Hi, film converting plants keep asking us for help with reels of up to 80 kg that two people now lift by hand. I'd like us to build a ceiling-mounted, power-assisted handling arm that one operator guides by hand. The reels have 76 mm cores and measure up to 500 mm across and 350 mm wide. It should pick them up by the core, with the core level and anywhere from 0.4 to 1.4 m above the floor, and set them down with the core upright. It has to travel at least 1.6 by 2.2 m, turn at least 300 degrees, and keep up with a walking person: 0.8 m/s, reached in about a second. Hands should be comfortable anywhere from 1.0 to 1.4 m up.

The first site has two girders 2.7 m apart, undersides 4,625 mm above the floor, with bottom flanges 180 mm wide and 14 mm thick. They can take 1,200 kg of machine. The bay is 6 m square between columns, and nothing may reach past it, reel included. There's 400 V three-phase, 5 kW at most, and air at 6 bar. Electrics to IP45, please. Customers will want their own tools later, so keep an ISO 9409-1-125-6-M10 tool face. Hand detection and safe stop must meet SIL 2 and PL d, and a reel must not drop when power or air fails.

We'd sell about 20 a year, and parts plus labour should stay under €65,000 each. Remember what we are: a steel fabrication and machine-building shop. There's no money for moulds or casting patterns, and two fitters have to be able to put one together.

## Design

**1. What an 80 kg reel asks for**

The reel hangs on one end of its core, so leverage matters more than weight. I leave room for reels 560 across and 400 wide. With the core level, the reel's middle is then 399 mm from the wrist's axis (92 + 15 + 92 + 200), which gives 80 × 9.81 × 0.399 = 313 N m. It is also 1.075 m from the turning axis. With mast and slide, I estimate 2.2 kN m of constant imbalance on the turning bearing.

**2. A bridge on rails, not a jointed arm**

A jointed arm from one fixed point must reach 1.36 m to the corners of a 1.6 × 2.2 m area. That puts over 1 kN m from the reel alone on one mount between the girders. A bridge spreads the load over four hangers.

- All rails are 4 m long. Less trolleys and buffers, that leaves 1.85 m and 2.52 m of travel.
- Rails of 3.5 m would miss both travel targets. Rails of 5 m would carry a swung-out reel past the bay.
- Runway rails are 3.8 m apart and bridge rails 1 m apart. The hanger plates clamp on the girders' flanges.

**3. Keeping an off-centre load rolling**

- One bridge rail carries about 655 × 9.81 / 2 + 2200 / 1.0 = 5.4 kN. The 114 × 250 aluminium track (I about 39 × 10⁶ mm⁴) sags some 2 mm.
- Each trolley has four 80 mm polyamide wheels inside the track and two counter wheels 1 mm below it, for uplift in a hard stop.
- One rail of each pair guides. Trolleys on the other float 2 mm each way, so a small error of gauge can't jam them.
- The guide rollers run on hardened strips, which keep them off the soft aluminium.

**4. Friction wheels for travel**

Racks would have to be bought and aligned along three rails. A sprung polyurethane wheel runs on the plain underside and serves the cost aim.

- The spring gives 39 N/mm × 43 mm = 1.68 kN. The rocker raises that by 238/124 to 3.2 kN, less its own weight.
- Each drive gives 2.4 × 20 × 0.94 / 0.0625 = 720 N, and 1150 N at peak.
- At 0.8 m/s², with 2% rolling drag on the weight and on the drive wheels' pressure, the carriage needs about 780 N from one drive. The bridge needs about 1.1 kN from two. Both lie within the peak.
- Friction wheels slip, so optical heads read position from tapes on the rails.

**5. Turning with the cables through the middle**

A shaft in two bearings would take height and, unless bored wide, block the cables. A 300 mm four-point ring carries the moment: its worst bolt, on the inner ring, sees 4 × 2200 / (12 × 0.21) = 3.5 kN and a share of the weight, little for an M10.

- The drive gives 2.4 × 50 × 0.96 × 3 = 346 N m. Turning and travel starting together need about 350 N m (estimate), within the 540 N m peak.
- At that peak the pinion loads the gearbox with 180 N m and 6.4 kN. It bears 235 N m and 6.7 kN.
- Rubber-faced pins limit the turn to 340°, so cables twist and no slip ring is needed.

**6. A stiff mast and a screw**

A rope hoist is cheaper, but a reel held 0.4 m off its wrist would tip it. A belt axis loses its brake if the belt breaks.

- I choose a closed ball-screw module, 32 × 32, with 1230 mm stroke, between two braced masts of 150 × 50 × 4 tube. The reel stresses these by only about 7 MPa (663 N m on two sections of 50 cm³), so stiffness sets their size.
- Slide, wrist and reel weigh about 217 kg, or 2.13 kN. The drive gives 4.8 × 3 × 0.87 × 2π / 0.032 = 2.46 kN.
- Holding takes 10.8 N m at the screw. The motor's brake gives 36 there, and a second brake on the screw itself gives 20.

**7. Wrist and chuck**

- A 100 mm air cylinder pushes with 4.7 kN on a lever of at least 147 mm when the tool is level: 620 N m after a tenth for seals, against about 335 N m for reel and chuck together. Pilot check valves lock it.
- In the chuck, a 125 mm piston (7.3 kN) drives three 15° wedges under toothed jaws, which open from 69 to 83 mm.
- Without air, a spring still pushes the wedges with about 1.1 kN.
- Opening needs two valves and two buttons held for a second, with the reel set down.

**8. The hand on the bar**

A 38 mm bar stands between two load cells. Push and lift command travel and height; twist commands the turn. Two range finders look down behind the bar to sense the hand. Each counts only an echo from the grip's length as a hand, so a covered lens reads as no hand.

**9. Making twenty a year**

- Frames: S355 tube, sawn and jig-drilled; laser-cut plates; all welded and painted. One 150 × 50 section serves most of them.
- Seats that matter are machined after welding. Picked shims take up the rest.
- Ring, head and drive plates: milled 6061. Pins, hubs and the chuck's round pieces: turned. Its jaws: sawn from bar, milled, hardened and ground.
- Enclosures: laser-cut and folded sheet.
- Column and rails: cut from extrusion.
- Bought: servos, gearboxes, ring, lift module, cylinder, valves, bearings, wheels, sensors and switchgear.

**10. Cables and air**

Festoons run in one runway rail and one bridge rail. From the carriage, lines drop through the ring and twist over about a metre. Two of them, bus and air, reach the slide in a corrugated loop.

**11. Assembly and service**

1. Weld the frames, machine their seats and paint.
2. Build the turning unit on its plate and bolt it into the carriage.
3. Dress the lift module on the bench and screw it between the masts. Add slide, wrist, chuck and column.
4. Join head to carriage; fit cabinet, trolleys and tractor.
5. Hang the runway, run in the bridge, and close the runway with its festoon and end caps. Then run the carriage into the bridge and close that in the same way.
6. Test at 1.25 times the load.

Tyres can be inspected through the cheeks. A key releases the brakes from a battery, to free a trapped person. For someone under the slide, first put a ratchet on the screw's lower end, then wind the slide up and turn the key only during each upward pull: without brakes it sinks.

**12. Check against the brief**

- 80 kg payload: to be tested at 1.25 times the load; rails, masts, drives and brakes are sized for it.
- Reel size and 76 mm core: met, up to 560 × 400.
- Core height 0.4 to 1.4 m: met, 0.33 to 1.56 m. An empty chuck pointing down would touch the floor in the last 18 mm, so the controller must block that.
- Core level to upright: met, 90°.
- Travel 1.6 × 2.2 m: met, 1.85 × 2.52 m.
- Turn 300°: met, 340°.
- 0.8 m/s in a second: to be tested. The drives suffice; tyre grip needs proof on the first machine. The screw's whirling speed must lie above its 1500 rpm, and has to be worked out before release.
- Hands at 1.0 to 1.4 m: met, a hand on the bar is sensed from 0.98 to 1.51 m.
- Girders: met; the hangers sit 2.7 m apart, and each clamp's nose reaches 20 mm over the 180 mm flange, with 14 mm of room for its thickness.
- Bay: met; a reel reaches 2.7 m from the middle, of 3 m.
- 1,200 kg: met by estimate, 935 kg; to be weighed.
- 400 V, 5 kW: missed with all axes at full power. All axes together need about 4.1 kW at the motors' shafts. At 85% efficiency, and with 0.24 kW for the 24 V supply, that is 5.1 kW from the mains, so the controller must slow the lift when all run.
- Air at 6 bar: met; the cylinder and chuck are sized for it.
- IP45: missed at the cabinet. Its fan and filter are IP54, which covers splashes but not jets. Both must be IP55; denser mats pass less air, so the cabinet's cooling has to be worked out again. The electrics outside it are to be tested.
- Tool face: met, once the chuck is off.
- SIL 2, PL d: to be tested. The safety controller and safe terminal are rated for it, but the hand sensors have no rating of their own, so the whole chain needs validation.
- No dropped reel: missed in its margin once the air is gone. Brakes and check valves hold, but the spring's grip on a smooth core needs proof. At a friction of 0.2 it holds 0.2 × 1.1 / tan 15° = 0.82 kN, barely the reel's weight, and a friction grip should hold twice that. The spring must be about twice as strong. The plunger's narrow bore would overstress such a spring, so the chuck must be redrawn around a larger one, and any added length checked at wrist and floor.
- €65,000: not costed, nor are any dies for the rail and column sections. Shared tube, laser plates, friction drive and the bought lift module serve it.
- Twenty a year without moulds or patterns: met.
- Two fitters: to be tested on the first machine; the units are built aside for them.

The turning gearbox has only 5% in hand on radial load, so its current limit must stay set.

**13. Open points**

Not yet in the model below:

- Grip spring and the chuck around it, cabinet fan and filter, the sum for the screw's whirling speed: these hold up its release.
- Power limit, and the block that keeps an empty chuck off the floor: can wait until the first machine is set up.

design.py (build123d, millimetres) builds the pieces and their assembly, and ends with product, the parts list, where each made piece names the folder of its shop programs. Its other words: bodies: what moves as one, the first standing still; joins: how the copies of a body hold; joints: a tree, each at 0 in the pose drawn; stops: copies that meet at the end of a range; loops: pins that close a linkage; couples: gears, screws, belts and cables; followers: pushed along until they touch; springs: their two ends; cables: drawn only; order: each copy with the way it comes from, and how far; show: about six seconds of the product at work; stands: false if it is held, hung or bolted down; mounted: what a wall, door or bench holds; bends: pressed aside as the other moves; carries: the load of its use; yearly: how many are made in a year; spec: the ratings, loads, sizes and flows of such a product; drives: what moves each axis; tools: tool points with their payload. Part 1 of 6:

FILE: design.py
"""CMU 80: an overhead, hand-guided load manipulator with four servo axes, a tilting wrist and a core chuck."""
import math
from collections import defaultdict
from functools import cache

from build123d import *


# ---------------------------------------------------------------- sizes
# Heights count from the top of the carriage; x runs along the bridge, y along the runway.
TUBE_H, TUBE_W, TUBE_R = 150, 50, 8
TUBE_WALL = 4
CAP_T, VENT_D = 3, 5
PITCH = {3: 0.5, 4: 0.7, 5: 0.8, 6: 1, 8: 1.25, 10: 1.5, 12: 1.75, 16: 2}
CLEAR = {3: 3.4, 4: 4.5, 5: 5.5, 6: 6.6, 8: 9, 10: 11, 12: 13.5, 16: 17.5}
SINK = {5: (10, 5.5), 6: (11, 6.5), 8: (15, 8.5), 16: (26, 17)}  # counterbores: diameter, depth
DOWEL_HOLE = 10.3  # takes the free end of a dowel of 10 where a second dowel or a pilot locates too

RAIL_LENGTH, RAIL_W, RAIL_H, RAIL_WALL = 4000, 114, 250, 4
RAIL_LIP, RAIL_SLOT, RAIL_ROOM, RAIL_CROWN = 30, 20, 118, 16
# A hardened strip in a dovetail of each slot wall takes the guide rollers: 2030 N give 870 MPa on it, and under 100 on the aluminium behind it
WEAR_W, WEAR_T, WEAR_PROUD, WEAR_Z, WEAR_BEVEL, WEAR_PLAY, WEAR_L = 20, 1.5, 0.5, 13, 30, 0.1, RAIL_LENGTH - 1
RAIL_Z, GAUGE, RUNWAY_X = 122, 1000, 1900
RUNWAY_RISE = 350  # runway above bridge
RAIL_PORTS = [(-46, 12), (46, 12), (0, RAIL_H - RAIL_CROWN / 2)]  # two low down, by the buffer
RAIL_CAP_T, BUFFER_DROP, BUFFER_D, BUFFER_L, BUFFER_POST_L, BUFFER_ASIDE = 12, 30, 40, 40, 215, 40
HANGER_Y, HANGER_T, HANGER_SCREWS = 1350, 15, (-132, -106, 106, 132)  # the screws stand beside the girder's flange, where a key reaches them
HANGER_CLAMPS = [(x, y) for x in (-50, 50) for y in (-112, 112)]
TRUCK_BACK, TRUCK_FRONT, TRUCK_H, TRUCK_T, TRUCK_BASE = -700, 725, 75, 10, 1190
STRIKER_W, STRIKER_H = 2 * BUFFER_ASIDE + BUFFER_D + 4, 48
SADDLE_T, SADDLE_FROM, SADDLE_TO = 10, -370, 60  # from the runway's centre line, outward
SADDLE_SCREWS = (-345, -190, -40, 40)
SADDLE_SPINE_W, SADDLE_ROOT_R = 60, 20
FESTOON_L, FESTOON_STACK, FESTOON_EYE, FESTOON_BEND, FESTOON_LAY = 72, (-2093, -1963, -1833), -54, 57, 12  # cable saddles of 100 for cables of 12, DIN VDE 0298-3
FESTOON_CLAMP_T = 5
FESTOON_WHEEL_D, FESTOON_WHEEL_W, FESTOON_AXLE_D, FESTOON_SADDLE_W = 28, 12, 8, 62
FESTOON_AXLES = [(x, RAIL_LIP + FESTOON_WHEEL_D / 2) for x in (-22, 22)]

# Trolleys
BLADE_T, BLADE_HALF, BLADE_BOTTOM, BLADE_SHOULDER, BLADE_NECK, BLADE_TOP = 15, 100, 35, 128, 74, 235
WHEEL_D, WHEEL_W, WHEEL_IN, WHEEL_HUB_L = 80, 28, 12, 24
LOAD_AXLES = [(x, RAIL_Z + RAIL_LIP + WHEEL_D / 2) for x in (-52, 52)]
COUNTER_AXLE = (0, RAIL_Z - WHEEL_D / 2 - 1)
AXLE_D, GUIDE_X = 12.2, 87  # the axles are M12 screws
# Cam followers KR19 and KR16: roller, collar, stud, its length, and the plain h7 shank under the collar
FOLLOWERS = {"Guide roller": (19, 15, 8, 20, 10), "Float roller": (16, 12.5, 6, 16, 8)}
TROLLEY_BOLTS = [(-78, 85), (78, 85)]
TOP_ROLLER_D, TOP_ROLLER_Z, BLADE_EYE = 32, 223, (0, 138)
SHIM_T = 1.5  # every shim is picked from 0.5 to 2.5 to suit its painted weldment
SPACER_L = 28.5

# Tractor: a friction wheel on a sprung rocker under the rail
TRACTOR_X, DRIVE_D, DRIVE_W, HUB_D = -72, 125, 50, 95
TRACTOR_AXLES = [(x, RAIL_Z + RAIL_LIP + WHEEL_D / 2) for x in (-43, 43)]
DRIVE_Z = RAIL_Z - DRIVE_D / 2
CHEEK_T, CHEEK_IN, CHEEK_SEAT = 8, BLADE_T / 2 + SPACER_L, 46.98
HUB_BOSS_D, HUB_SHOULDER_D, HUB_JOURNAL, HUB_BEARING_W, HUB_WELL_D, HUB_SET_Y = 46, 39, 35.01, 7, 27, 30.5  # the journal runs in a 6807
TRACTOR_TAIL, TRACTOR_BOTTOM, TRACTOR_TOP, TAIL_BOTTOM = -145, 45, RAIL_Z - 6, 80
CHEEK_HALF, CHEEK_TOP, CHEEK_BOTTOM, SIGHT_HOLES = 145, 116, -36, [(x, 15) for x in (-32, 32)]
ROCKER_PIVOT, TOW_HOLE, TOW_LINK, TOW_LINK_T = (124, 76), (180, 65), 72, 5
TOW_SEAT, TOW_BEARING_W = 21.98, 20  # seat and width of a spherical plain bearing 12 x 22
STAY_AT, STAY_D = (103, 28), 20
SPRING_X, SPRING_SEAT_Z, SPRING_SEAT_T, SPRING_SEAT_W = -114, 54, 20, 50  # the spring lies between the cheeks
SPRING_FITTED, SPRING_FREE, SPRING_D, SPRING_WIRE, SPRING_COILS = 70, 113, 48, 6.5, 6.5  # 39 N/mm and 1680 N, which gives the tyre 3100 N new and 2800 N worn
SPRING_SCREW_L, SPRING_THREAD = 150, 25  # the screw goes 50 into the blade, so it lets the spring's 43 down with four turns to spare
BUSH_D, BUSH_FLOAT, BUSH_FLANGE = 20, 0.3, 2.5
SEAT_SCREWS = [(SPRING_X + x, SPRING_SEAT_Z + SPRING_SEAT_T / 2) for x in (-13, 13)]
GUARD_X, GUARD_L, GUARD_H, GUARD_T, GUARD_SCREWS = -15, 140, 48, 2, (-57, 57)
LUG_L, LUG_HOLE = 70, 50

# Carriage
END_X, END_L, OUTER_Y, INNER_Y, CELL_X = 495, 1160, 400, 230, 230
SIDE_L, CELL = 2 * END_X - TUBE_W, 2 * INNER_Y - TUBE_W
SHIELD_T, SHIELD_HALF, SHIELD_TIP = 10, 98, -170
SHIELD_Y = (GAUGE / 2 - CHEEK_IN - SHIELD_T / 2, GAUGE / 2 + CHEEK_IN + SHIM_T + SHIELD_T / 2)
PINCH_L, PINCH_T, PINCH_GAP, PINCH_TOP, PINCH_Z = 120, 12, 14, -TUBE_H - 2, -174  # the two lugs at a hanger's tip, and the height of their screw
STRUT_W, STRUT_WALL, STRUT_ANGLE, STRUT_Y, STRUT_Z = 50, 3, 30, 330, -33
SLEEVE_D, SLEEVE_EDGE, SLEEVES = 40, 40, (-120, 0, 120)
POST_X, POST_T, GUSSET_T = 230, 12, 6
READER_POST_X, READER_POST_H, READER_Z, READER_REACH = 100, 240, 200, 35  # the heads read from 7 off their tapes
RECEIVER_FEET, RECEIVER_PAD_T, AIR_UNIT_X = (-180, 180), 10, 370

# Cabinet
CABINET_X, CABINET_TOP, CABINET_H, CABINET_W, CABINET_D, SHEET_T, RETURN_W = -850, 200, 800, 600, 380, 1.5, 25
DOOR_D, DOOR_GAP = 20, 2
UPRIGHT_Y, UPRIGHT_W, UPRIGHT_BOTTOM, BOOM_W = 270, 80, -565, 40
CABINET_BOLTS = [(y, z) for y in (-256, 256) for z in (-525, 160)]
VENT_W, VENT_CUT, VENT_AT = 150, 125, (-185, 56)  # from the cabinet's back; height
FAN_AT, ISOLATOR_AT, RESISTOR_AT, RESISTOR_GLAND = (-270, -480), (-270, -250), (-110, 20), (-110, -168)  # on the far wall
CABINET_GLANDS = [(y, 110) for y in range(-175, 176, 50)] + [(-125, 155), (175, 155)]
HINGE_Z, HINGE_SCREWS = (-480, 80), [(x, z) for x in (-9, 16) for z in (-18, 18)]
DOOR_SCREWS = [(-286, z) for z in (-450, 50)]
PANEL_W, PANEL_BOTTOM, PANEL_TOP, PANEL_T, PANEL_STAND = 480, -575, 75, 6, 12
PANEL_SCREWS = [(y, z) for y in (-222, 222) for z in (-558, 60)]
SERVO_Y, SERVO_Z, SERVO_H = (-180, -105, -30, 45, 120), -70, 230
SERVO_TABS = (-SERVO_H / 2 - 8, SERVO_H / 2 + 8)
DUCT_Z, DIN_Z, DIN_L = -232, (-335, -480), 440
PANEL_EARTH, FRAME_EARTH, DOOR_EARTH = (-185, -548), (-256, -440), (240, -400)

# Turning axis
PLATE_T, PLATE_EDGE, PLATE_PILOT, PLATE_CORNER = 50, 16, 3, 30
SHIM_L, SHIM_H = 300, 48
SEAT_BAR_L, SEAT_BAR_W, SEAT_BAR_T, SEAT_BAR_SCREWS, SEAT_BAR_DOWEL, SEAT_DOWEL_L = 360, 40, 24, (-60, 60), 150, 30
SEAT_LINE = (CELL - SEAT_BAR_W) / 2
PLATE_W = CELL - 2 * SHIM_T
RING_D, RING_SPLIT, RING_H, RING_STEP = 300, 240, 54, 9
RING_OUTER_BOLTS, RING_INNER_BOLTS = (275, 16, 11.25), (210, 12, 15)
MODULE, RING_TEETH, PINION_TEETH, PINION_W, BACKLASH = 3, 60, 20, 40, 0.15
PINION_X = -MODULE * (RING_TEETH - PINION_TEETH) / 2
RING_POCKET_D, RING_POCKET, CABLE_HOLE_X, CABLE_HOLE_D, HEAD_HOLE_D = 246, 30, 40, 64, 160
THETA_STOP_R, THETA_RANGE = 180, 170
BUNDLE = {"motor": (0, 8, 12), "bus": (9, -2, 7), "column": (-9, -2, 7), "air": (0, -9, 8), "brake": (8, -10, 6)}  # x, y and diameter of each cable that twists

# Head frame
HEAD_TOP, HEAD_END, MAST_X, MAST_BOTTOM = -195, 252, -230, -2337
BRACE_X, BRACE_ANGLE = 155, 30
MAST_HOLES = [(-10, -610), (50, -610), (-58, -1830), (-58, -2110)]  # from the mast's middle; height
TIE_T, TIE_SEAT_W, TIE_SEAT_DEPTH, TIE_Z = 15, 180, 2, (-1050, -1660, -2255)
TIE_SCREWS = [(y, z) for y in (-40, 40) for z in (-50, 50)]
RING_PLATE_Z = -TUBE_H + SLEEVE_EDGE + PLATE_EDGE - PLATE_T
HEAD_PLATE_Z = HEAD_TOP - SLEEVE_EDGE - PLATE_EDGE

# Lifting axis: x counts from the ball screw
SCREW_X, SCREW_D, SCREW_LEAD, STROKE = -322, 32, 32, 1230
AXIS_FRONT, AXIS_BACK, AXIS_HALF, END_BLOCK_T = -48, 54, 85, 15
AXIS_GAP, AXIS_SEAM, AXIS_SLOTS = (-24, -19), -35, (9, 38)  # along each flank: the gap of the carriage's web, the cover's seam and two T-slots
TABLE_TOP, TABLE_L, TABLE_HALF, TABLE_T, TABLE_BACK = -968, 435, 125, 16, -62
TABLE_SCREWS = [(y, z) for y in (-105, 105) for z in (-195, -65, 65, 195)]
CARRIAGE_BACK, WIPER_L = 5, 15
AXIS_TOP, AXIS_L = TABLE_TOP + WIPER_L, TABLE_L + STROKE + 2 * WIPER_L
AXIS_BOTTOM, TABLE_Z = AXIS_TOP - AXIS_L, TABLE_TOP - TABLE_L / 2
NUT_D, NUT_L, AXIS_PILOT_D, AXIS_PILOT_H, AXIS_RECESS = 56, 84, 75, 25, 3
AXIS_PILOT_SEAT = AXIS_PILOT_D + 0.03
LANTERN_W, LANTERN_L, LANTERN_PLATE_T, FOOT_L = 100, 138, 15, 95
LANTERN_SCREWS = [(x, y) for x in (-37, 37) for y in (-37, 37)]
LANTERN_SEAT, LANTERN_SPIGOT_L, LANTERN_GRIP = (82, 14), 4, 22
LANTERN_FOOT_HALF, LANTERN_FOOT_T, LANTERN_FEET = 64, 12, [(x, y) for x in (-20, 20) for y in (-57, 57)]
COUPLING_Z, COUPLING_KEYWAY = 45, (6, 12.8)
BRAKE_D, BRAKE_L, BRAKE_PILOT, BRAKE_BOLTS, BRAKE_SHAFT, BRAKE_KEYWAY = 84, 44, 38, (70, 4), 15, (5, 9.8)
FOOT_SCREW_SINK, SCREW_HEX = 28, (12, 11)

# Slide
ARM_X, ARM_Y, ARM_TOP, KNEE_Z, NOSE_ANGLE, NOSE_PIVOT, NOSE_END, NOSE_CORNER = -538, 175, -1071, -2192, 45, 195, 72, 44
STUB_Z, SLIDE_PLATE_T, SLIDE_PLATE_TOP, SLIDE_PLATE_BOTTOM, SLIDE_PLATE_HALF = -1330, 12, -1040, -1430, 232
SLIDE_SCREWS = [(y, -1125 - 73 * k) for y in (-218, 218) for k in range(5)]
ARM_VENT, EAR_HOLE = (-592, -1118), (-588, -1332)
TABLE_X = SCREW_X + TABLE_BACK - TABLE_T
PIVOT_X, PIVOT_Z = ARM_X - NOSE_PIVOT * math.sin(math.radians(NOSE_ANGLE)), KNEE_Z - NOSE_PIVOT * math.cos(math.radians(NOSE_ANGLE))
BOSS_D, BOSS_SEAT, WRIST_CAP_D, WRIST_CAP_T, WRIST_CAP_BOLTS = 100, 20, 105, 6, (84, 4)
YOKE_X, YOKE_BOTTOM, YOKE_W, EAR_T = -672, -1405, 100, 8
FOOT_SCREWS = [(x, y) for x in (-30, 30) for y in (-38, 38)]
VALVE_X, VALVE_Z, VALVE_PLATE_T = -560, -1165, 5  # the valve island lies sunk between the arms
VALVES, VALVE_PORT_H, VALVE_SCREWS = (-22, 0, 22, 44), 72, [(y, z) for y in (-80, 80) for z in (-30, 30)]
RELEASE_Z, RELEASE_SCREWS = -1278, (-32, 96)
BOX_X, BOX_TOP, BOX_H, BOX_W, BOX_D, BRACKET_T, BRACKET_W, BRACKET_LAP = -500, -635, 392, 380, 116, 4, 40, 60
BOX_BOLTS = [(y, z) for y in (-145, 145) for z in (-160, 160)]
LID_SCREWS, LID_GAP, LID_FOAM = [(y, z) for y in (-176, 176) for z in (-160, 160)], 2.7, 4
BOX_GLANDS = [(-55, z) for z in range(-150, 76, 45)]
CONDUIT_D, CONDUIT_FIXED, CONDUIT_MOVING = 32, -2150, -1500

# Wrist and tilt cylinder: x and z count from the pivot
CRANK, LEVER_T, LEVER_GAP, LEVER_HUB_D, LEVER_HUB_L, SHAFT_D, JOURNAL_D = (174, -188), 12, 38, 64, 110, 46, 40
# The fork clears the collar (34) and lock nut of a rod eye ISO 8139, M20 x 1.5; a ring each side centres its ball, 25 wide
EYE_W, EYE_RING, EYE_SHANK, EYE_COLLAR, EYE_L, FOOT_GAP, FORK_PLAY = 25, (50, 18), 27.5, (34, 10), 77, 26, 0.5
SPACER_RING_L = (LEVER_GAP - FORK_PLAY - EYE_W) / 2
TOOL_BACK, TOOL_PLATE_T, TOOL_PLATE_W, TOOL_BOLTS, TOOL_PILOT, TOOL_DOWEL, DOWEL_D = -92, 15, 206, (125, 6), 80, (62.5, 0), 10
SET_SCREW_Y, PIN_D = (-45, 45), 20
TOOL_PILOT_L, TOOL_EYE, REEL_SENSOR_AT, SENSOR_LUG_T = 8, (0, 130), (-58, -122), 6
CYLINDER_X, CYLINDER_Z = YOKE_X + 22, YOKE_BOTTOM - 41
CYLINDER_W, CYLINDER_BORE, CYLINDER_NECK, CYLINDER_L, CYLINDER_STROKE, ROD_D = 110, 100, 41, 492, 354, 25
EYE_X, EYE_Z = PIVOT_X + CRANK[0], PIVOT_Z + CRANK[1]
CYLINDER_SPAN = math.hypot(EYE_X - CYLINDER_X, EYE_Z - CYLINDER_Z)

# Core chuck, for 76 mm reel cores: z counts from the tool plate
DRUM_D, BARREL_L, DRUM_L, SPIGOT_D, SPIGOT_END, TIP_D, TIP_L = 200, 78, 92, 70, 187, 44, 52
CORE_D, REEL_W = 76, 400  # the largest reel is 560 across and 400 wide: hanging, it clears the lifting axis by 16 or more at any height
CHUCK_BORE, CHUCK_FLOOR, PISTON_L, GRIP_STROKE, PLUNGER_D, CONE_FROM, CONE_L, CONE_ANGLE = 125, 20, 19, 26, 40, 112, 35, 15
CHUCK_BOLTS, CHUCK_MOUNT, CHUCK_PORTS, PORT_FLAT, TIP_GROOVE = (170, 6), (170, 4, 45), (22.5, 63), 95, (36, -8, 4.6)
GRIP_SENSOR, GRIP_SENSOR_X, GRIP_SENSOR_Z, GRIP_SENSOR_SCREWS = (16, 70, 22), 22, 41, (-29, 29)
PISTON_HEEL, MAGNET = 5, (100, 120, 4)  # the sensor follows a ring magnet behind the piston
GRIP_SPRING_Z, GRIP_SPRING_FITTED, GRIP_SPRING_FREE, GRIP_SPRING_D, GRIP_SPRING_WIRE, GRIP_SPRING_COILS = -5, 128, 165, 28, 5.5, 18  # 45 N/mm, shot-peened: without air it gives 1090 N on the wedges in a core of 76
GRIP_SPRING_WELL = GRIP_SPRING_D + 1
JAW_Z, JAW_L, JAW_W, JAW_R, JAW_FLOOR, JAW_TOP, GARTER_D, GARTER_W = 145, 56, 24, 5, 8, 34.5, 58, 4  # the jaws open from 69 to 83 across
JAW_FLUTES, FLUTE_W, FLUTE_DEPTH = [4.5 + 3.5 * k for k in range(6)], 2.5, 1  # each side of the middle
JAW_ROOT = PLUNGER_D / 2 - (JAW_Z - CONE_FROM) * math.tan(math.radians(CONE_ANGLE))

# Control column: x and y count from the middle of its profile
COLUMN_W, COLUMN_D, COLUMN_WALL, COLUMN_TOP, COLUMN_BOTTOM = 160, 60, 4, -2235, -2990
COLUMN_PORTS = [(x, y) for x in (-72, 72) for y in (-22, 22)]
COLUMN_SCREWS, NUT_PLATE_T = [(x, z) for x in (-56, 56) for z in (-2252, -2322)], 10
BAR_D, BAR_WALL, BAR_SEAT, BAR_Y, CELL_D, CELL_H, CELL_BOLTS, PLUG_T = 38, 4, (32, 23), -87, 56, 30, (42, 4), 6
CELL_PLATE_T, HOOD_FRONT, HOOD_W, HOOD_TOP, HOOD_BOTTOM, HOOD_CORNER, HOOD_T, HOOD_FLOOR_T = 12, -120, 230, -2165, -2350, 68, 2, 4
HOOD_SCREWS, HOOD_SCREW_RISE = (-46, 46), 12
HOOD_GLAND, BAR_SCREW, CELL_DOWEL, CELL_DOWEL_D = (96, -2290), 12, (0, 9), 3
SENSOR_BRACKET_HALF, SENSOR_BRACKET_H, SENSOR_BRACKET_SCREWS, HOOD_SEAL_T = 56, 20, (-30, 30), 6
BEAMS = [(x, -58) for x in (-15, 15)]  # two range finders look down behind the bar, where the fingers close, at the bare base
COVER_W, COVER_T, COVER_SCREWS = 150, 2, [(x, z) for x in (-55, 55) for z in (-2368, -2520, -2815, -2967)]
HAND_HOLES = (-2444, -2891)
KEY_Z = HAND_HOLES[0]  # the brakes' release key is on the column's back
COLUMN_Y = -INNER_Y - TUBE_W / 2 - HOOD_T - COLUMN_D / 2
BASE_W, BASE_H, BASE_FRONT, BASE_POCKET, SHOE_H, SHOE_SCREWS = 196, 60, -125, 38, 38, [(-40, -20), (40, -20)]
BUTTON_X, BUTTON_Z, BUTTON_PITCH, BUTTON_HOLE, BUTTON_PANEL_T = -30, -2675, 31, 22.3, 3
BUTTONS = [(0, BUTTON_PITCH * k) for k in (2, 1, 0, -1, -2)]
BUTTON_PANEL_SCREWS = [(x, z) for x in (-26, 26) for z in (-93, 93)]
LEGENDS, LEGEND_T, STOP_Z = [(x, -2876) for x in (-43, 43)], 1.5, -2660
STOP_GUARD_SCREWS, STOP_HOLE = (-25, 25), 29  # the stop button's nut passes through the hole
BOARD_W, BOARD_L, BOARD_T, BOARD_Y, BOARD_STAND = 90, 130, 1.6, -45, 10
BOARD_HOLES = [(x, y) for x in (-40, 40) for y in (-60, 60)]
BOARD_PLUGS = {name: (side * BOARD_W / 2, y) for name, side, y in (("cabinet", 1, 37), ("stop", 1, 10), ("key", 1, -4), ("upper cell", 1, -25), ("lower cell", -1, -25),
                                                                   ("buttons", -1, 10), ("left beam", -1, 30), ("right beam", -1, 45))}

# Catalogue sizes of the servo motors and their planetary gearboxes
MOTORS = {"travel": dict(flange=80, length=170, pilot=70, circle=90, screw=6, shaft=19, out=35),
          "turn": dict(flange=120, length=260, pilot=110, circle=130, screw=8, shaft=24, out=50),
          "lift": dict(flange=100, length=350, pilot=95, circle=115, screw=8, shaft=19, out=40)}
GEARBOXES = {"travel": dict(d=80, length=115, pilot=60, circle=70, screw=6, shaft=20, shoulder=4, out=40, key=(6, 8, 36), ratio=20),
             "turn": dict(d=120, length=168, pilot=90, circle=108, screw=8, shaft=32, shoulder=32, out=71, key=(10, 35, 68), ratio=50),
             "lift": dict(d=86, length=130, pilot=60, circle=70, screw=6, shaft=20, shoulder=6, out=60, key=(6, 32, 58), ratio=3)}
CHEEK_PILOT, TURN_PILOT, LIFT_PILOT = (size["pilot"] + 0.05 for size in GEARBOXES.values())
MOTOR_FLANGE_T, LIFT_SHIELD, PILOT_DEPTH = 10, (135, 150), 3.5

X, Y, Z = Vector(1, 0, 0), Vector(0, 1, 0), Vector(0, 0, 1)
STANDING = (Align.CENTER, Align.CENTER, Align.MIN)


# ---------------------------------------------------------------- features
def tan(degrees):
    return math.tan(math.radians(degrees))


def circle_of(d, count, first=0.0, centre=(0, 0)):
    """Points evenly spaced on a bolt circle."""
    turns = [math.radians(first + 360 * k / count) for k in range(count)]
    return [(centre[0] + d / 2 * math.cos(a), centre[1] + d / 2 * math.sin(a)) for a in turns]


def level(points, z):
    return [(x, y, z) for x, y in points]


def mirrored(half):
    """A whole outline from its right half."""
    return [*half, *[(-p[0], *p[1:]) for p in reversed(half) if p[0]]]


def block(x0, x1, y0, y1, z0, z1, mode=Mode.ADD):
    with Locations(((x0 + x1) / 2, (y0 + y1) / 2, (z0 + z1) / 2)):
        Box(abs(x1 - x0), abs(y1 - y0), abs(z1 - z0), mode=mode)


def rods(d, spots, way, length, mode=Mode.ADD):
    with Locations(*[Plane(Vector(spot), z_dir=way) for spot in spots]):
        Cylinder(d / 2, length, align=STANDING, mode=mode)


def holes(d, spots, way, depth):
    rods(d, spots, way, depth, Mode.SUBTRACT)


def blind_taps(m, spots, way, depth, pitch=None):
    """Threads, with the tap drill three pitches deeper."""
    pitch = pitch or PITCH[m]
    holes(m, spots, way, depth)
    holes(round(m - pitch + 0.01, 1), spots, way, depth + 3 * pitch)


def counterbores(m, spots, way, depth):
    holes(CLEAR[m], spots, way, depth)
    holes(SINK[m][0], spots, way, SINK[m][1])


def outline(corners):
    """A sketch through corners (x, y) or (x, y, radius)."""
    with BuildSketch() as sketch:
        Polygon(*[c[:2] for c in corners], align=None)
        for x, y, radius in (c for c in corners if len(c) == 3):
            fillet(sketch.vertices().sort_by_distance((x, y, 0))[0], radius)
    return sketch.sketch


def rectangle(x0, x1, y0, y1, radius=0):
    return [(x, y, radius) if radius else (x, y) for x, y in ((x0, y0), (x1, y0), (x1, y1), (x0, y1))]


def prism(corners, z0, z1, mode=Mode.ADD, plane=Plane.XY):
    extrude(plane.offset(z0) * outline(corners), z1 - z0, dir=plane.z_dir, mode=mode)


def chamfered(profile):
    """A turned profile of (diameter, z) or (diameter, z, chamfer), as points (radius, z)."""
    points, out = [Vector(p[0] / 2, p[1]) for p in profile], []
    for k, (corner, given) in enumerate(zip(points, profile)):
        ends = [points[k - 1], points[(k + 1) % len(points)]] if len(given) == 3 else []
        out += [corner + (end - corner).normalized() * given[2] for end in ends] or [corner]
    return [(p.X, p.Y) for p in out]


def turned(profile, mode=Mode.ADD):
    revolve(Plane.XZ * outline(chamfered(profile)), Axis.Z, mode=mode)


def folded(path, t, radius):
    """The section of a sheet bent along its middle line, with that inside radius."""
    points = [Vector(p) for p in path]
    ways = [(b - a).normalized() for a, b in zip(points, points[1:])]
    sides = []
    for side in (1, -1):
        row = []
        for k, point in enumerate(points):
            before, after = ways[max(k - 1, 0)], ways[min(k, len(ways) - 1)]
            corner = point + Z.cross(before + after) * (side * t / 2 / (1 + before.dot(after)))
            turn = before.cross(after).Z * side
            row.append((corner.X, corner.Y) if abs(turn) < 1e-9 else (corner.X, corner.Y, radius if turn > 0 else radius + t))
        sides += row[::side]
    return sides


def tube(length, start=0.0, end=0.0, w=TUBE_H, h=TUBE_W, wall=TUBE_WALL, radius=TUBE_R):
    """Hollow section along X, w wide in Y; start and end are its mitres."""
    with BuildSketch(Plane.YZ.offset(-w)) as section:
        RectangleRounded(w, h, radius)
        RectangleRounded(w - 2 * wall, h - 2 * wall, max(radius - wall, 0.5), mode=Mode.SUBTRACT)
    extrude(section.sketch, length + 2 * w)
    edge = w / 2 + 1
    prism([(y * tan(start), y) for y in (edge, -edge)] + [(length + y * tan(end), y) for y in (-edge, edge)], -h, h, Mode.INTERSECT)


def vent(x, w=TUBE_H):
    """Lets the air out of a tube that is welded shut"""
    holes(VENT_D, [(x, w / 2, 0)], -Y, TUBE_WALL + 2)


def key(shaft, width, z0, z1):
    """A parallel key on +X, DIN 6885."""
    block(0, shaft / 2 + min(0.4 * width, 3), 0.01 - width / 2, width / 2 - 0.01, z0, z1)


def keyway(width, reach, z0, z1):
    """On +X, DIN 6885."""
    block(0, reach, -width / 2, width / 2, z0, z1, Mode.SUBTRACT)


def gear(teeth, tip, root, thinner):
    """An involute gear's outline, 20 degrees, with a tooth on +X."""
    pitch_r = MODULE * teeth / 2
    base = pitch_r * math.cos(math.radians(20))
    involute = lambda r: math.tan(math.acos(base / r)) - math.acos(base / r)
    half = lambda r: (math.pi * MODULE - 2 * thinner) / (4 * pitch_r) + involute(pitch_r) - involute(max(r, base))
    low = max(root, base)
    with BuildSketch() as sketch:
        with BuildLine():
            for k in range(teeth):
                point = lambda r, side, n=k: (r * math.cos(2 * math.pi * n / teeth + side * half(r)), r * math.sin(2 * math.pi * n / teeth + side * half(r)))
                for side in (-1, 1):
                    ThreePointArc(point(low, side), point((low + tip) / 2, side), point(tip, side))
                    if low > root:
                        Line(point(root, side), point(low, side))
                Line(point(tip, -1), point(tip, 1))
                Line(point(root, 1), point(root, -1, k + 1))
        make_face()
    return sketch.sketch


# ---------------------------------------------------------------- rails and bridge
def rail_section():
    """Outline and hollows of the enclosed track, the underside on y = 0."""
    side, inside, slot, top = RAIL_W / 2, RAIL_W / 2 - RAIL_WALL, RAIL_SLOT / 2 + WEAR_PROUD, RAIL_H
    floor, half = RAIL_SLOT / 2 + WEAR_T, WEAR_W / 2 + WEAR_PLAY
    mouth = half - (floor - slot) * tan(WEAR_BEVEL)
    wall = [(slot, WEAR_Z - mouth), (floor, WEAR_Z - half), (floor, WEAR_Z + half), (slot, WEAR_Z + mouth), (slot, RAIL_LIP), (inside, RAIL_LIP), (inside, RAIL_ROOM)]
    shell = mirrored([*wall[::-1], (slot, 0), (side, 0), (side, top - 22), (side - 22, top)])
    lip = rectangle(floor + RAIL_WALL, 37, RAIL_WALL, RAIL_LIP - 6)
    box = mirrored([(inside, RAIL_ROOM + RAIL_WALL), (inside, top - 24), (inside - 18, top - 6), (14, top - 6), (12, top - RAIL_CROWN)])
    return shell, [lip, [(-x, y) for x, y in reversed(lip)], box]


def rail(screws):
    shell, hollows = rail_section()
    with BuildPart() as part:
        prism(shell, -RAIL_LENGTH / 2, RAIL_LENGTH / 2, plane=Plane.YZ)
        for hollow in hollows:
            prism(hollow, -RAIL_LENGTH / 2, RAIL_LENGTH / 2, Mode.SUBTRACT, Plane.YZ)
        for end in (-1, 1):
            blind_taps(8, [(end * RAIL_LENGTH / 2, y, z) for y, z in RAIL_PORTS], X * -end, 20)
        holes(10, [(end * x, 0, RAIL_H) for end in (-1, 1) for x in screws], -Z, RAIL_CROWN)
    return part.part


def make_runway_rail():
    return rail([HANGER_Y + y for y in HANGER_SCREWS])


def make_bridge_rail():
    return rail([RUNWAY_X + x for x in SADDLE_SCREWS])


def make_rail_cap():
    with BuildPart() as part:
        prism(mirrored([(RAIL_W / 2, -BUFFER_DROP - 25, 10), (RAIL_W / 2, RAIL_H, 22)]), 0, RAIL_CAP_T)
        holes(CLEAR[8], RAIL_PORTS, Z, RAIL_CAP_T)
        holes(8, [(y, -BUFFER_DROP) for y in (-BUFFER_ASIDE, 0, BUFFER_ASIDE)], Z, RAIL_CAP_T)
    return part.part


BUFFER_POST = [(0, 0), (30, 0, 1), (30, BUFFER_POST_L, 1), (0, BUFFER_POST_L)]


def make_buffer_post():
    """Reaches past the festoon's trolleys, and stops the travel short of them."""
    with BuildPart() as part:
        turned(BUFFER_POST)
        blind_taps(8, [(0, 0, 0)], Z, 16)
        blind_taps(8, [(0, 0, BUFFER_POST_L)], -Z, 16)
    return part.part


def make_hanger_plate():
    """The building's girder crosses the rail: the plate slides along it to set the gauge, and is packed level before the clamps are tightened."""
    with BuildPart() as part:
        prism(rectangle(-80, 80, -150, 150, 10), 0, HANGER_T)
        holes(12, HANGER_CLAMPS, Z, HANGER_T)
        holes(CLEAR[10], [(0, y) for y in HANGER_SCREWS], Z, HANGER_T)
    return part.part


TRUCK_Z, TRUCK_FACES = RAIL_Z + RAIL_H + SADDLE_T, (-BLADE_T / 2 - TRUCK_T, BLADE_T / 2 + SHIM_T + TRUCK_T)  # the outsides of a truck's two bars
TRUCK_HOLES = [(end * TRUCK_BASE / 2 + x, RUNWAY_RISE + z - TRUCK_Z) for end in (-1, 1) for x, z in [*TROLLEY_BOLTS, COUNTER_AXLE]]
READER_SCREWS, READER_OUT = (-18, 18), GAUGE / 2 - OUTER_Y


def make_truck_bar():
    with BuildPart() as part:
        prism(rectangle(TRUCK_BACK, TRUCK_FRONT, 0, TRUCK_H, 3), 0, TRUCK_T)
        holes(CLEAR[12], TRUCK_HOLES, Z, TRUCK_T)
    return part.part


def make_striker():
    """Meets the buffer at a truck's back end."""
    with BuildPart() as part:
        prism(rectangle(-STRIKER_W / 2, STRIKER_W / 2, -STRIKER_H / 2, STRIKER_H / 2, 6), 0, TRUCK_T)
    return part.part


def make_reader_arm():
    """Holds the read head beside the runway; x counts from the rail's middle, y from its underside."""
    root, near, far, top = TRUCK_FACES[1], READER_OUT - 20, READER_OUT + 15, READER_Z - RAIL_Z + 32
    with BuildPart() as part:
        prism([(root, -80), (near, -80, 20), (far, -40, 20), (far, top, 6), (near, top, 6), (near, -20, 15), (root, -20)], 0, TRUCK_T)
        holes(5, [(READER_OUT, READER_Z - RAIL_Z + z) for z in READER_SCREWS], Z, TRUCK_T)
    return part.part


SADDLE_HOLES = [(x, y) for x in SADDLE_SCREWS for y in (-GAUGE / 2, GAUGE / 2)]


def make_saddle():
    """A foot on each bridge rail, and a spine that is welded along under both bars: it is the truck's flange, and keeps the bridge square."""
    near, far, half = (GAUGE - RAIL_W) / 2, (GAUGE + RAIL_W) / 2, SADDLE_SPINE_W / 2
    foot = [(half, near, SADDLE_ROOT_R), (SADDLE_TO, near, 8), (SADDLE_TO, far, 8), (SADDLE_FROM, far, 8), (SADDLE_FROM, near, 8), (-half, near, SADDLE_ROOT_R)]
    with BuildPart() as part:
        prism(foot + [(x, -y, radius) for x, y, radius in reversed(foot)], 0, SADDLE_T)
        with BuildSketch():
            with Locations(*[((a + b) / 2, y) for a, b in zip(SADDLE_SCREWS[:2], SADDLE_SCREWS[1:]) for y in (-GAUGE / 2, GAUGE / 2)]):
                SlotOverall(105, 55)
        extrude(amount=SADDLE_T, mode=Mode.SUBTRACT)
        holes(CLEAR[10], SADDLE_HOLES, Z, SADDLE_T)
    return part.part


# ---------------------------------------------------------------- trolleys and tractors
BLADE_CROWN = mirrored([(BLADE_HALF, BLADE_SHOULDER), (BLADE_NECK, BLADE_SHOULDER), (BLADE_NECK, BLADE_TOP, 15)])


def follower_seats(roller):
    """An H7 hole carries each stud's plain shank; only its end is in the thread."""
    _, _, m, length, shank = FOLLOWERS[roller]
    spots = [(x, BLADE_SHOULDER, BLADE_T / 2) for x in (-GUIDE_X, GUIDE_X)]
    holes(m + 0.01, spots, -Y, shank + 0.5)
    blind_taps(m, spots, -Y, length + 2)


def trolley_blade(roller):
    with BuildPart() as part:
        prism([(-BLADE_HALF, BLADE_BOTTOM, 8), (BLADE_HALF, BLADE_BOTTOM, 8), *BLADE_CROWN], 0, BLADE_T)
        holes(AXLE_D, [*LOAD_AXLES, COUNTER_AXLE], Z, BLADE_T)
        holes(CLEAR[12], TROLLEY_BOLTS, Z, BLADE_T)
        holes(16, [BLADE_EYE], Z, BLADE_T)
        holes(8, [(0, TOP_ROLLER_Z)], Z, BLADE_T)
        follower_seats(roller)
    return part.part


def make_trolley_blade():
    return trolley_blade("Guide roller")


def make_floating_blade():
    return trolley_blade("Float roller")


SPACER = [(13, 0), (24, 0, 0.5), (24, SPACER_L, 0.5), (13, SPACER_L)]


def make_spacer():
    with BuildPart() as part:
        turned(SPACER)
    return part.part


def make_trolley_shim():
    """Takes up what a weldment leaves beside a trolley's blade"""
    with BuildPart() as part:
        rods(24, [(0, 0)], Z, SHIM_T)
        holes(13, [(0, 0)], Z, SHIM_T)
    return part.part


BUSH_L = CHEEK_IN - BLADE_T / 2 + CHEEK_T + BUSH_FLOAT
PIVOT_BUSH = [(12.5, 0), (BUSH_D - 0.06, 0, 0.5), (BUSH_D - 0.06, BUSH_L), (28, BUSH_L), (28, BUSH_L + BUSH_FLANGE, 0.5), (12.5, BUSH_L + BUSH_FLANGE)]


def make_pivot_bush():
    """The bolt clamps it on the blade, and the rocker's cheek swings on it."""
    with BuildPart() as part:
        turned(PIVOT_BUSH)
    return part.part


END_WASHER_T = 4
END_WASHER, LARGE_WASHER = ([(11, 0), (d, 0, 0.5), (d, END_WASHER_T, 0.5), (11, END_WASHER_T)] for d in (34, 50))


def make_end_washer():
    with BuildPart() as part:
        turned(END_WASHER)
    return part.part


def make_large_washer():
    with BuildPart() as part:
        turned(LARGE_WASHER)
    return part.part


def make_tractor_blade():
    nose, step = TOW_HOLE[0] + 20, SPRING_X + SPRING_SEAT_W / 2 + 4
    with BuildPart() as part:
        prism([(TRACTOR_TAIL, TAIL_BOTTOM, 5), (step, TAIL_BOTTOM, 5), (step, TRACTOR_BOTTOM), (nose, TRACTOR_BOTTOM, 15), (nose, TOW_HOLE[1] + 22, 15), (160, TOW_HOLE[1] + 22, 15),
               (130, TRACTOR_TOP), (BLADE_HALF, TRACTOR_TOP), *BLADE_CROWN, (-BLADE_HALF, TRACTOR_TOP), (TRACTOR_TAIL, TRACTOR_TOP, 5)], 0, BLADE_T)
        holes(DRIVE_D + 10, [(0, DRIVE_Z)], Z, BLADE_T)
        holes(AXLE_D, TRACTOR_AXLES, Z, BLADE_T)
        holes(CLEAR[12], [ROCKER_PIVOT], Z, BLADE_T)
        holes(TOW_SEAT, [TOW_HOLE], Z, BLADE_T)
        follower_seats("Guide roller")
        holes(10, [(SPRING_X, TAIL_BOTTOM, BLADE_T / 2)], Y, SPRING_THREAD)
        holes(CLEAR[10], [(SPRING_X, TAIL_BOTTOM + SPRING_THREAD, BLADE_T / 2)], Y, TRACTOR_TOP - TAIL_BOTTOM - SPRING_THREAD)  # room for the screw's tip
    return part.part


def cheek():
    left, right = GUARD_X - GUARD_L / 2, GUARD_X + GUARD_L / 2
    prism([(-CHEEK_HALF, 25, 30), (20 - CHEEK_HALF, -16, 20), (left, -16, 6), (left, CHEEK_BOTTOM), (right, CHEEK_BOTTOM), (right, -16, 6), (CHEEK_HALF - 20, -16, 20), (CHEEK_HALF, 25, 30),
           (CHEEK_HALF, 92, 20), (105, CHEEK_TOP, 30), (-90, CHEEK_TOP, 30), (-CHEEK_HALF, 80, 20)], 0, CHEEK_T)
    holes(BUSH_D, [ROCKER_PIVOT], Z, CHEEK_T)
    holes(CLEAR[6], SEAT_SCREWS, Z, CHEEK_T)
    holes(CLEAR[8], [STAY_AT], Z, CHEEK_T)
    holes(8, SIGHT_HOLES, Z, CHEEK_T)
    blind_taps(4, [(GUARD_X + x, CHEEK_BOTTOM, CHEEK_T / 2) for x in GUARD_SCREWS], Y, 9)


def make_motor_cheek():
    size = GEARBOXES["travel"]
    with BuildPart() as part:
        cheek()
        holes(CHEEK_PILOT, [(0, DRIVE_Z)], Z, PILOT_DEPTH)
        holes(HUB_BOSS_D + 4, [(0, DRIVE_Z)], Z, CHEEK_T)
        holes(CLEAR[6], circle_of(size["circle"], 4, 45, (0, DRIVE_Z)), Z, CHEEK_T)
    return part.part


def make_bearing_cheek():
    with BuildPart() as part:
        cheek()
        holes(CHEEK_SEAT, [(0, DRIVE_Z)], Z, CHEEK_T)  # seat of a 6807
        with BuildSketch():  # the tyre's wear is seen through two curved windows
            with Locations((0, DRIVE_Z)):
                SlotArc(Edge.make_circle(76, start_angle=242, end_angle=298), 22)
                SlotArc(Edge.make_circle(42, start_angle=42, end_angle=138), 12)
        extrude(amount=CHEEK_T, mode=Mode.SUBTRACT)
    return part.part


def make_spring_seat():
    with BuildPart() as part:
        block(-SPRING_SEAT_W / 2, SPRING_SEAT_W / 2, -CHEEK_IN, CHEEK_IN, 0, SPRING_SEAT_T)
        holes(22, [(0, 0)], Z, SPRING_SEAT_T)
        for side in (-1, 1):
            blind_taps(6, [(x - SPRING_X, side * CHEEK_IN, SPRING_SEAT_T / 2) for x, _ in SEAT_SCREWS], Y * -side, 14)
    return part.part


def make_rocker_spring():
    with BuildPart() as part:
        rods(SPRING_D, [(0, 0)], Z, SPRING_FITTED)
        holes(SPRING_D - 2 * SPRING_WIRE, [(0, 0)], Z, SPRING_FITTED)
    return part.part


SPRING_LOW = SPRING_SEAT_Z - SPRING_FITTED
SPRING_SLEEVE = [(11, 0), (33, 0, 0.5), (33, 55, 2), (18, 55), (18, TAIL_BOTTOM - SPRING_LOW, 0.5), (11, TAIL_BOTTOM - SPRING_LOW)]


def make_spring_sleeve():
    """Guides the rocker's spring and sets its length: the screw clamps it on the blade"""
    with BuildPart() as part:
        turned(SPRING_SLEEVE)
    return part.part


CHEEK_STAY = [(0, 0), (STAY_D, 0, 0.5), (STAY_D, 2 * CHEEK_IN, 0.5), (0, 2 * CHEEK_IN)]


def make_cheek_stay():
    with BuildPart() as part:
        turned(CHEEK_STAY)
        blind_taps(8, [(0, 0, 0)], Z, 16)
        blind_taps(8, [(0, 0, 2 * CHEEK_IN)], -Z, 16)
    return part.part


HUB_KEYWAY, HUB_FLANGE, HUB_END = (6, 12.8), DRIVE_W / 2 - CHEEK_IN - CHEEK_T, DRIVE_W / 2 + CHEEK_IN + CHEEK_T  # the outsides of the two cheeks
HUB_NOSE, HUB_BORE_END = HUB_FLANGE + GEARBOXES["travel"]["shoulder"], HUB_FLANGE + GEARBOXES["travel"]["out"] + 2
DRIVE_HUB = [(20.02, HUB_NOSE, 0.5), (HUB_BOSS_D, HUB_NOSE, 0.5), (HUB_BOSS_D, 0), (HUB_D, 0, 1), (HUB_D, DRIVE_W, 1), (HUB_SHOULDER_D, DRIVE_W), (HUB_SHOULDER_D, HUB_END - HUB_BEARING_W),
             (HUB_JOURNAL, HUB_END - HUB_BEARING_W), (HUB_JOURNAL, HUB_END, 0.5), (HUB_WELL_D, HUB_END, 0.5), (HUB_WELL_D, HUB_BORE_END), (20.02, HUB_BORE_END)]


def make_drive_hub():
    """The wheel's own shaft: one end takes the whole of the gearbox's stock shaft and key, the other runs in the far cheek's bearing."""
    with BuildPart() as part:
        turned(DRIVE_HUB)
        keyway(*HUB_KEYWAY, HUB_NOSE, HUB_BORE_END)
        holes(5, [(HUB_BOSS_D / 2, 0, DRIVE_W / 2 - HUB_SET_Y)], -X, 12)
    return part.part


GUARD_HOLES = [(x, side * (CHEEK_IN + CHEEK_T / 2)) for x in GUARD_SCREWS for side in (-1, 1)]


def make_wheel_guard():
    """A tray under the tyre, screwed to the edges of both cheeks on z = 0; its outer edge is folded down."""
    side = CHEEK_IN + CHEEK_T
    with BuildPart() as part:
        prism(folded([(-side - 7, -GUARD_H), (-side - 7, -GUARD_T / 2), (side + 3, -GUARD_T / 2)], GUARD_T, GUARD_T), -GUARD_L / 2, GUARD_L / 2, plane=Plane.YZ)
        holes(CLEAR[4], GUARD_HOLES, -Z, GUARD_T)
    return part.part


def make_tow_link():
    with BuildPart() as part:
        with BuildSketch():
            with Locations((TOW_LINK / 2, 0)):
                SlotCenterToCenter(TOW_LINK, 34)
        extrude(amount=TOW_LINK_T)
        holes(12.5, [(0, 0), (TOW_LINK, 0)], Z, TOW_LINK_T)
    return part.part


def make_tow_lug():
    with BuildPart() as part:
        prism([(0, -20), (LUG_L, -20, 15), (LUG_L, 20, 15), (0, 20)], 0, BLADE_T)
        holes(TOW_SEAT, [(LUG_HOLE, 0)], Z, BLADE_T)
    return part.part


# ---------------------------------------------------------------- carriage
def make_end_tube():
    with BuildPart() as part:
        tube(END_L)
        holes(24, [(END_L / 2 + y, SLEEVE_EDGE - TUBE_H / 2, TUBE_W / 2) for y in SLEEVES], -Z, TUBE_W)  # let the key through to the ring plate's screws
    return part.part


def make_receiver_pad():
    with BuildPart() as part:
        prism(rectangle(-15, 15, RECEIVER_FEET[0] - 15, RECEIVER_FEET[1] + 15, 4), 0, RECEIVER_PAD_T)
        holes(6, [(0, y) for y in RECEIVER_FEET], Z, RECEIVER_PAD_T)
    return part.part


def make_side_tube():
    with BuildPart() as part:
        tube(SIDE_L)
        vent(SIDE_L / 2)
    return part.part


AIR_UNIT_SCREWS = [(AIR_UNIT_X + x, -35) for x in (-45, 45)]


def make_air_side_tube():
    with BuildPart() as part:
        tube(SIDE_L)
        vent(SIDE_L / 2)
        holes(4, [(SIDE_L / 2 + x, TUBE_H / 2 + z, TUBE_W / 2) for x, z in AIR_UNIT_SCREWS], -Z, TUBE_WALL)
    return part.part


def make_cell_tube():
    with BuildPart() as part:
        tube(CELL)
        holes(SLEEVE_D, [(CELL / 2 + y, SLEEVE_EDGE - TUBE_H / 2, TUBE_W / 2) for y in SLEEVES], -Z, TUBE_W)
        vent(CELL / 2)
    return part.part


WEB_L = OUTER_Y - INNER_Y - TUBE_W


def make_web_tube():
    with BuildPart() as part:
        tube(WEB_L)
        vent(WEB_L / 2)
    return part.part

STRUT_L = (STRUT_Y - INNER_Y - TUBE_W / 2) / math.sin(math.radians(STRUT_ANGLE))
SQUARE = dict(w=STRUT_W, h=STRUT_W, wall=STRUT_WALL, radius=6)


def make_corner_strut():
    with BuildPart() as part:
        tube(STRUT_L, -STRUT_ANGLE, 90 - STRUT_ANGLE, **SQUARE)
        vent(STRUT_L / 2, STRUT_W)
    return part.part


def make_tube_cap():
    with BuildPart() as part:
        prism(rectangle(2 - TUBE_W / 2, TUBE_W / 2 - 2, 2 - TUBE_H / 2, TUBE_H / 2 - 2, TUBE_R - 2), 0, CAP_T)
    return part.part


def make_square_cap():
    with BuildPart() as part:
        prism(rectangle(1.5 - STRUT_W / 2, STRUT_W / 2 - 1.5, 1.5 - STRUT_W / 2, STRUT_W / 2 - 1.5, 4.5), 0, CAP_T)
    return part.part


def make_shield_plate():
    """Hangs a corner of the carriage from its trolley; the counter wheel lies in the notch, and the tip is slit."""
    notch = WHEEL_D / 2 + 6
    with BuildPart() as part:
        prism(mirrored([(60, SHIELD_TIP, 25), (SHIELD_HALF, -25, 60), (SHIELD_HALF, 106, 12)]), 0, SHIELD_T)
        holes(2 * notch, [COUNTER_AXLE], Z, SHIELD_T)
        block(-notch, notch, COUNTER_AXLE[1], RAIL_Z, 0, SHIELD_T, Mode.SUBTRACT)
        prism(rectangle(-TUBE_W / 2 - 0.5, TUBE_W / 2 + 0.5, -TUBE_H, 1.5, TUBE_R), 0, SHIELD_T, Mode.SUBTRACT)  # the tube rests on the window's floor
        block(-PINCH_GAP / 2, PINCH_GAP / 2, SHIELD_TIP, -TUBE_H, 0, SHIELD_T, Mode.SUBTRACT)
        holes(CLEAR[12], TROLLEY_BOLTS, Z, SHIELD_T)
    return part.part


def make_pinch_lug():
    """Joins the tips of a hanger's two plates, which stand on its shoulders, on one side of their slit. A screw draws two lugs together, and holds the hanger to gauge while it is welded."""
    near, end, foot = (SHIELD_Y[1] - SHIELD_Y[0] - SHIELD_T) / 2 - 0.25, PINCH_L / 2, SHIELD_TIP - 12
    with BuildPart() as part:
        prism(mirrored([(14, PINCH_Z - 17, 12), (30, foot, 12), (end, foot, 8), (end, SHIELD_TIP), (near, SHIELD_TIP), (near, PINCH_TOP)]), 0, PINCH_T)
        holes(CLEAR[12], [(0, PINCH_Z)], Z, PINCH_T)
    return part.part


SLEEVE = [(CLEAR[16], 0), (SLEEVE_D - 0.2, 0, 0.5), (SLEEVE_D - 0.2, TUBE_W, 1), (SINK[16][0], TUBE_W, 0.5), (SINK[16][0], TUBE_W - SINK[16][1]), (CLEAR[16], TUBE_W - SINK[16][1])]


def make_sleeve():
    with BuildPart() as part:
        turned(SLEEVE)
    return part.part


def make_tow_post():
    face = -OUTER_Y - TUBE_W / 2
    with BuildPart() as part:
        prism([(face, -TUBE_H + 10), (face, 0), (face + 40, 0), (face + 40, 25), (face - 25, 112, 5), (-GAUGE / 2 - 35, 112, 5), (-GAUGE / 2 - 35, 30, 20), (face - 25, -TUBE_H + 10)], 0, POST_T)
    return part.part


def make_post_gusset():
    with BuildPart() as part:
        prism([(0, 0), (60, 0), (60, 6), (6, 32), (0, 32)], 0, GUSSET_T)
    return part.part


READER_POST = dict(w=STRUT_W, h=STRUT_W, wall=5, radius=7.5)


def make_reader_post():
    with BuildPart() as part:
        tube(READER_POST_H, **READER_POST)
        holes(5, [(READER_Z + z, 0, STRUT_W / 2) for z in READER_SCREWS], -Z, READER_POST["wall"])
    return part.part


CABINET_BEAM_X = CABINET_X + 1.5 * TUBE_W
CABINET_ARM_L = -END_X - CABINET_BEAM_X - TUBE_W
FRAME_HALF = UPRIGHT_Y + UPRIGHT_W / 2
CABINET_BEAM_L, SILL_L = 2 * FRAME_HALF + 20, 2 * (FRAME_HALF - CAP_T)


def make_cabinet_arm():
    with BuildPart() as part:
        tube(CABINET_ARM_L)
        vent(CABINET_ARM_L / 2)
    return part.part


def make_cabinet_beam():
    with BuildPart() as part:
        tube(CABINET_BEAM_L)
        vent(CABINET_BEAM_L / 2)
    return part.part


UPRIGHT = dict(w=UPRIGHT_W, h=TUBE_W, wall=6, radius=9)


def make_upright():
    """Both bolt rows are drilled, so that left and right are one piece."""
    with BuildPart() as part:
        tube(CABINET_TOP - UPRIGHT_BOTTOM, **UPRIGHT)
        holes(6, [(z - UPRIGHT_BOTTOM, y - math.copysign(UPRIGHT_Y, y), TUBE_W / 2) for y, z in [*CABINET_BOLTS, FRAME_EARTH]], -Z, UPRIGHT["wall"])
        holes(10, [(CABINET_TOP - UPRIGHT_BOTTOM - 22, -UPRIGHT_W / 2, 0)], Y, UPRIGHT["wall"])  # vent
    return part.part


def make_sill():
    with BuildPart() as part:
        tube(SILL_L, **SQUARE)
        vent(SILL_L / 2, STRUT_W)
    return part.part


BOOM, BOOM_L = dict(w=BOOM_W, h=BOOM_W, wall=3, radius=6), 2 * FRAME_HALF + 25


def make_festoon_boom():
    with BuildPart() as part:
        tube(BOOM_L, **BOOM)
    return part.part


# ---------------------------------------------------------------- cabinet and slide box
def enclosure(w, h, depth):
    """Back, sides and the returns for the door; the back's outside is x = 0, the middle z = 0."""
    side, front, back = (w - SHEET_T) / 2, SHEET_T / 2 - depth, -SHEET_T / 2
    path = [(front, RETURN_W - w / 2), (front, -side), (back, -side), (back, side), (front, side), (front, w / 2 - RETURN_W)]
    prism(folded(path, SHEET_T, SHEET_T), SHEET_T - h / 2, h / 2 - SHEET_T)


def enclosure_end(w, depth):
    """Roof or floor, its outside on z = 0, with the return hanging between those of the sides."""
    half, front = w / 2 - RETURN_W - 0.5, SHEET_T / 2 - depth
    prism(rectangle(-depth, 0, -w / 2, w / 2, 2 * SHEET_T), -SHEET_T, 0)
    block(-depth, 2 * SHEET_T - depth, -half, half, -2 * SHEET_T, 0, Mode.SUBTRACT)
    prism(folded([(front, -RETURN_W), (front, -SHEET_T / 2), (20 - depth, -SHEET_T / 2)], SHEET_T, SHEET_T), -half, half, plane=Plane.XZ)
    for side in (-1, 1):  # bend reliefs
        block(-depth, 3 * SHEET_T - depth, side * half, side * (half + 2), -SHEET_T, 0, Mode.SUBTRACT)


CABINET_Z = CABINET_TOP - CABINET_H / 2
GLAND_HOLE, TAPPING_HOLE, STANDOFF_HOLE, CLINCH_HOLE = 20.5, 3.2, 8.7, 8.7
RESISTOR_SCREWS = [(RESISTOR_AT[0], RESISTOR_AT[1] + z) for z in SERVO_TABS]


def make_cabinet_body():
    back = lambda spots: [(0, y, z - CABINET_Z) for y, z in spots]
    with BuildPart() as part:
        enclosure(CABINET_W, CABINET_H, CABINET_D)
        holes(CLEAR[6], back([*CABINET_BOLTS, FRAME_EARTH]), -X, SHEET_T)
        holes(GLAND_HOLE, back(CABINET_GLANDS), -X, SHEET_T)
        holes(STANDOFF_HOLE, back(PANEL_SCREWS), -X, SHEET_T)
        holes(CLINCH_HOLE, [(-CABINET_D, y, z - CABINET_Z) for y, z in DOOR_SCREWS], X, SHEET_T)
        for (x, z), side in ((VENT_AT, -1), (FAN_AT, 1)):
            with Locations((x, side * CABINET_W / 2, z - CABINET_Z)):
                Box(VENT_CUT, 4 * SHEET_T, VENT_CUT, mode=Mode.SUBTRACT)
        for d, spots in ((BUTTON_HOLE, [ISOLATOR_AT]), (CLINCH_HOLE, RESISTOR_SCREWS), (GLAND_HOLE, [RESISTOR_GLAND])):
            holes(d, [(x, CABINET_W / 2, z - CABINET_Z) for x, z in spots], -Y, SHEET_T)
        holes(TAPPING_HOLE, [(x - CABINET_D, CABINET_W / 2, hinge + z - CABINET_Z) for hinge in HINGE_Z for x, z in HINGE_SCREWS if x > 0], -Y, SHEET_T)
    return part.part
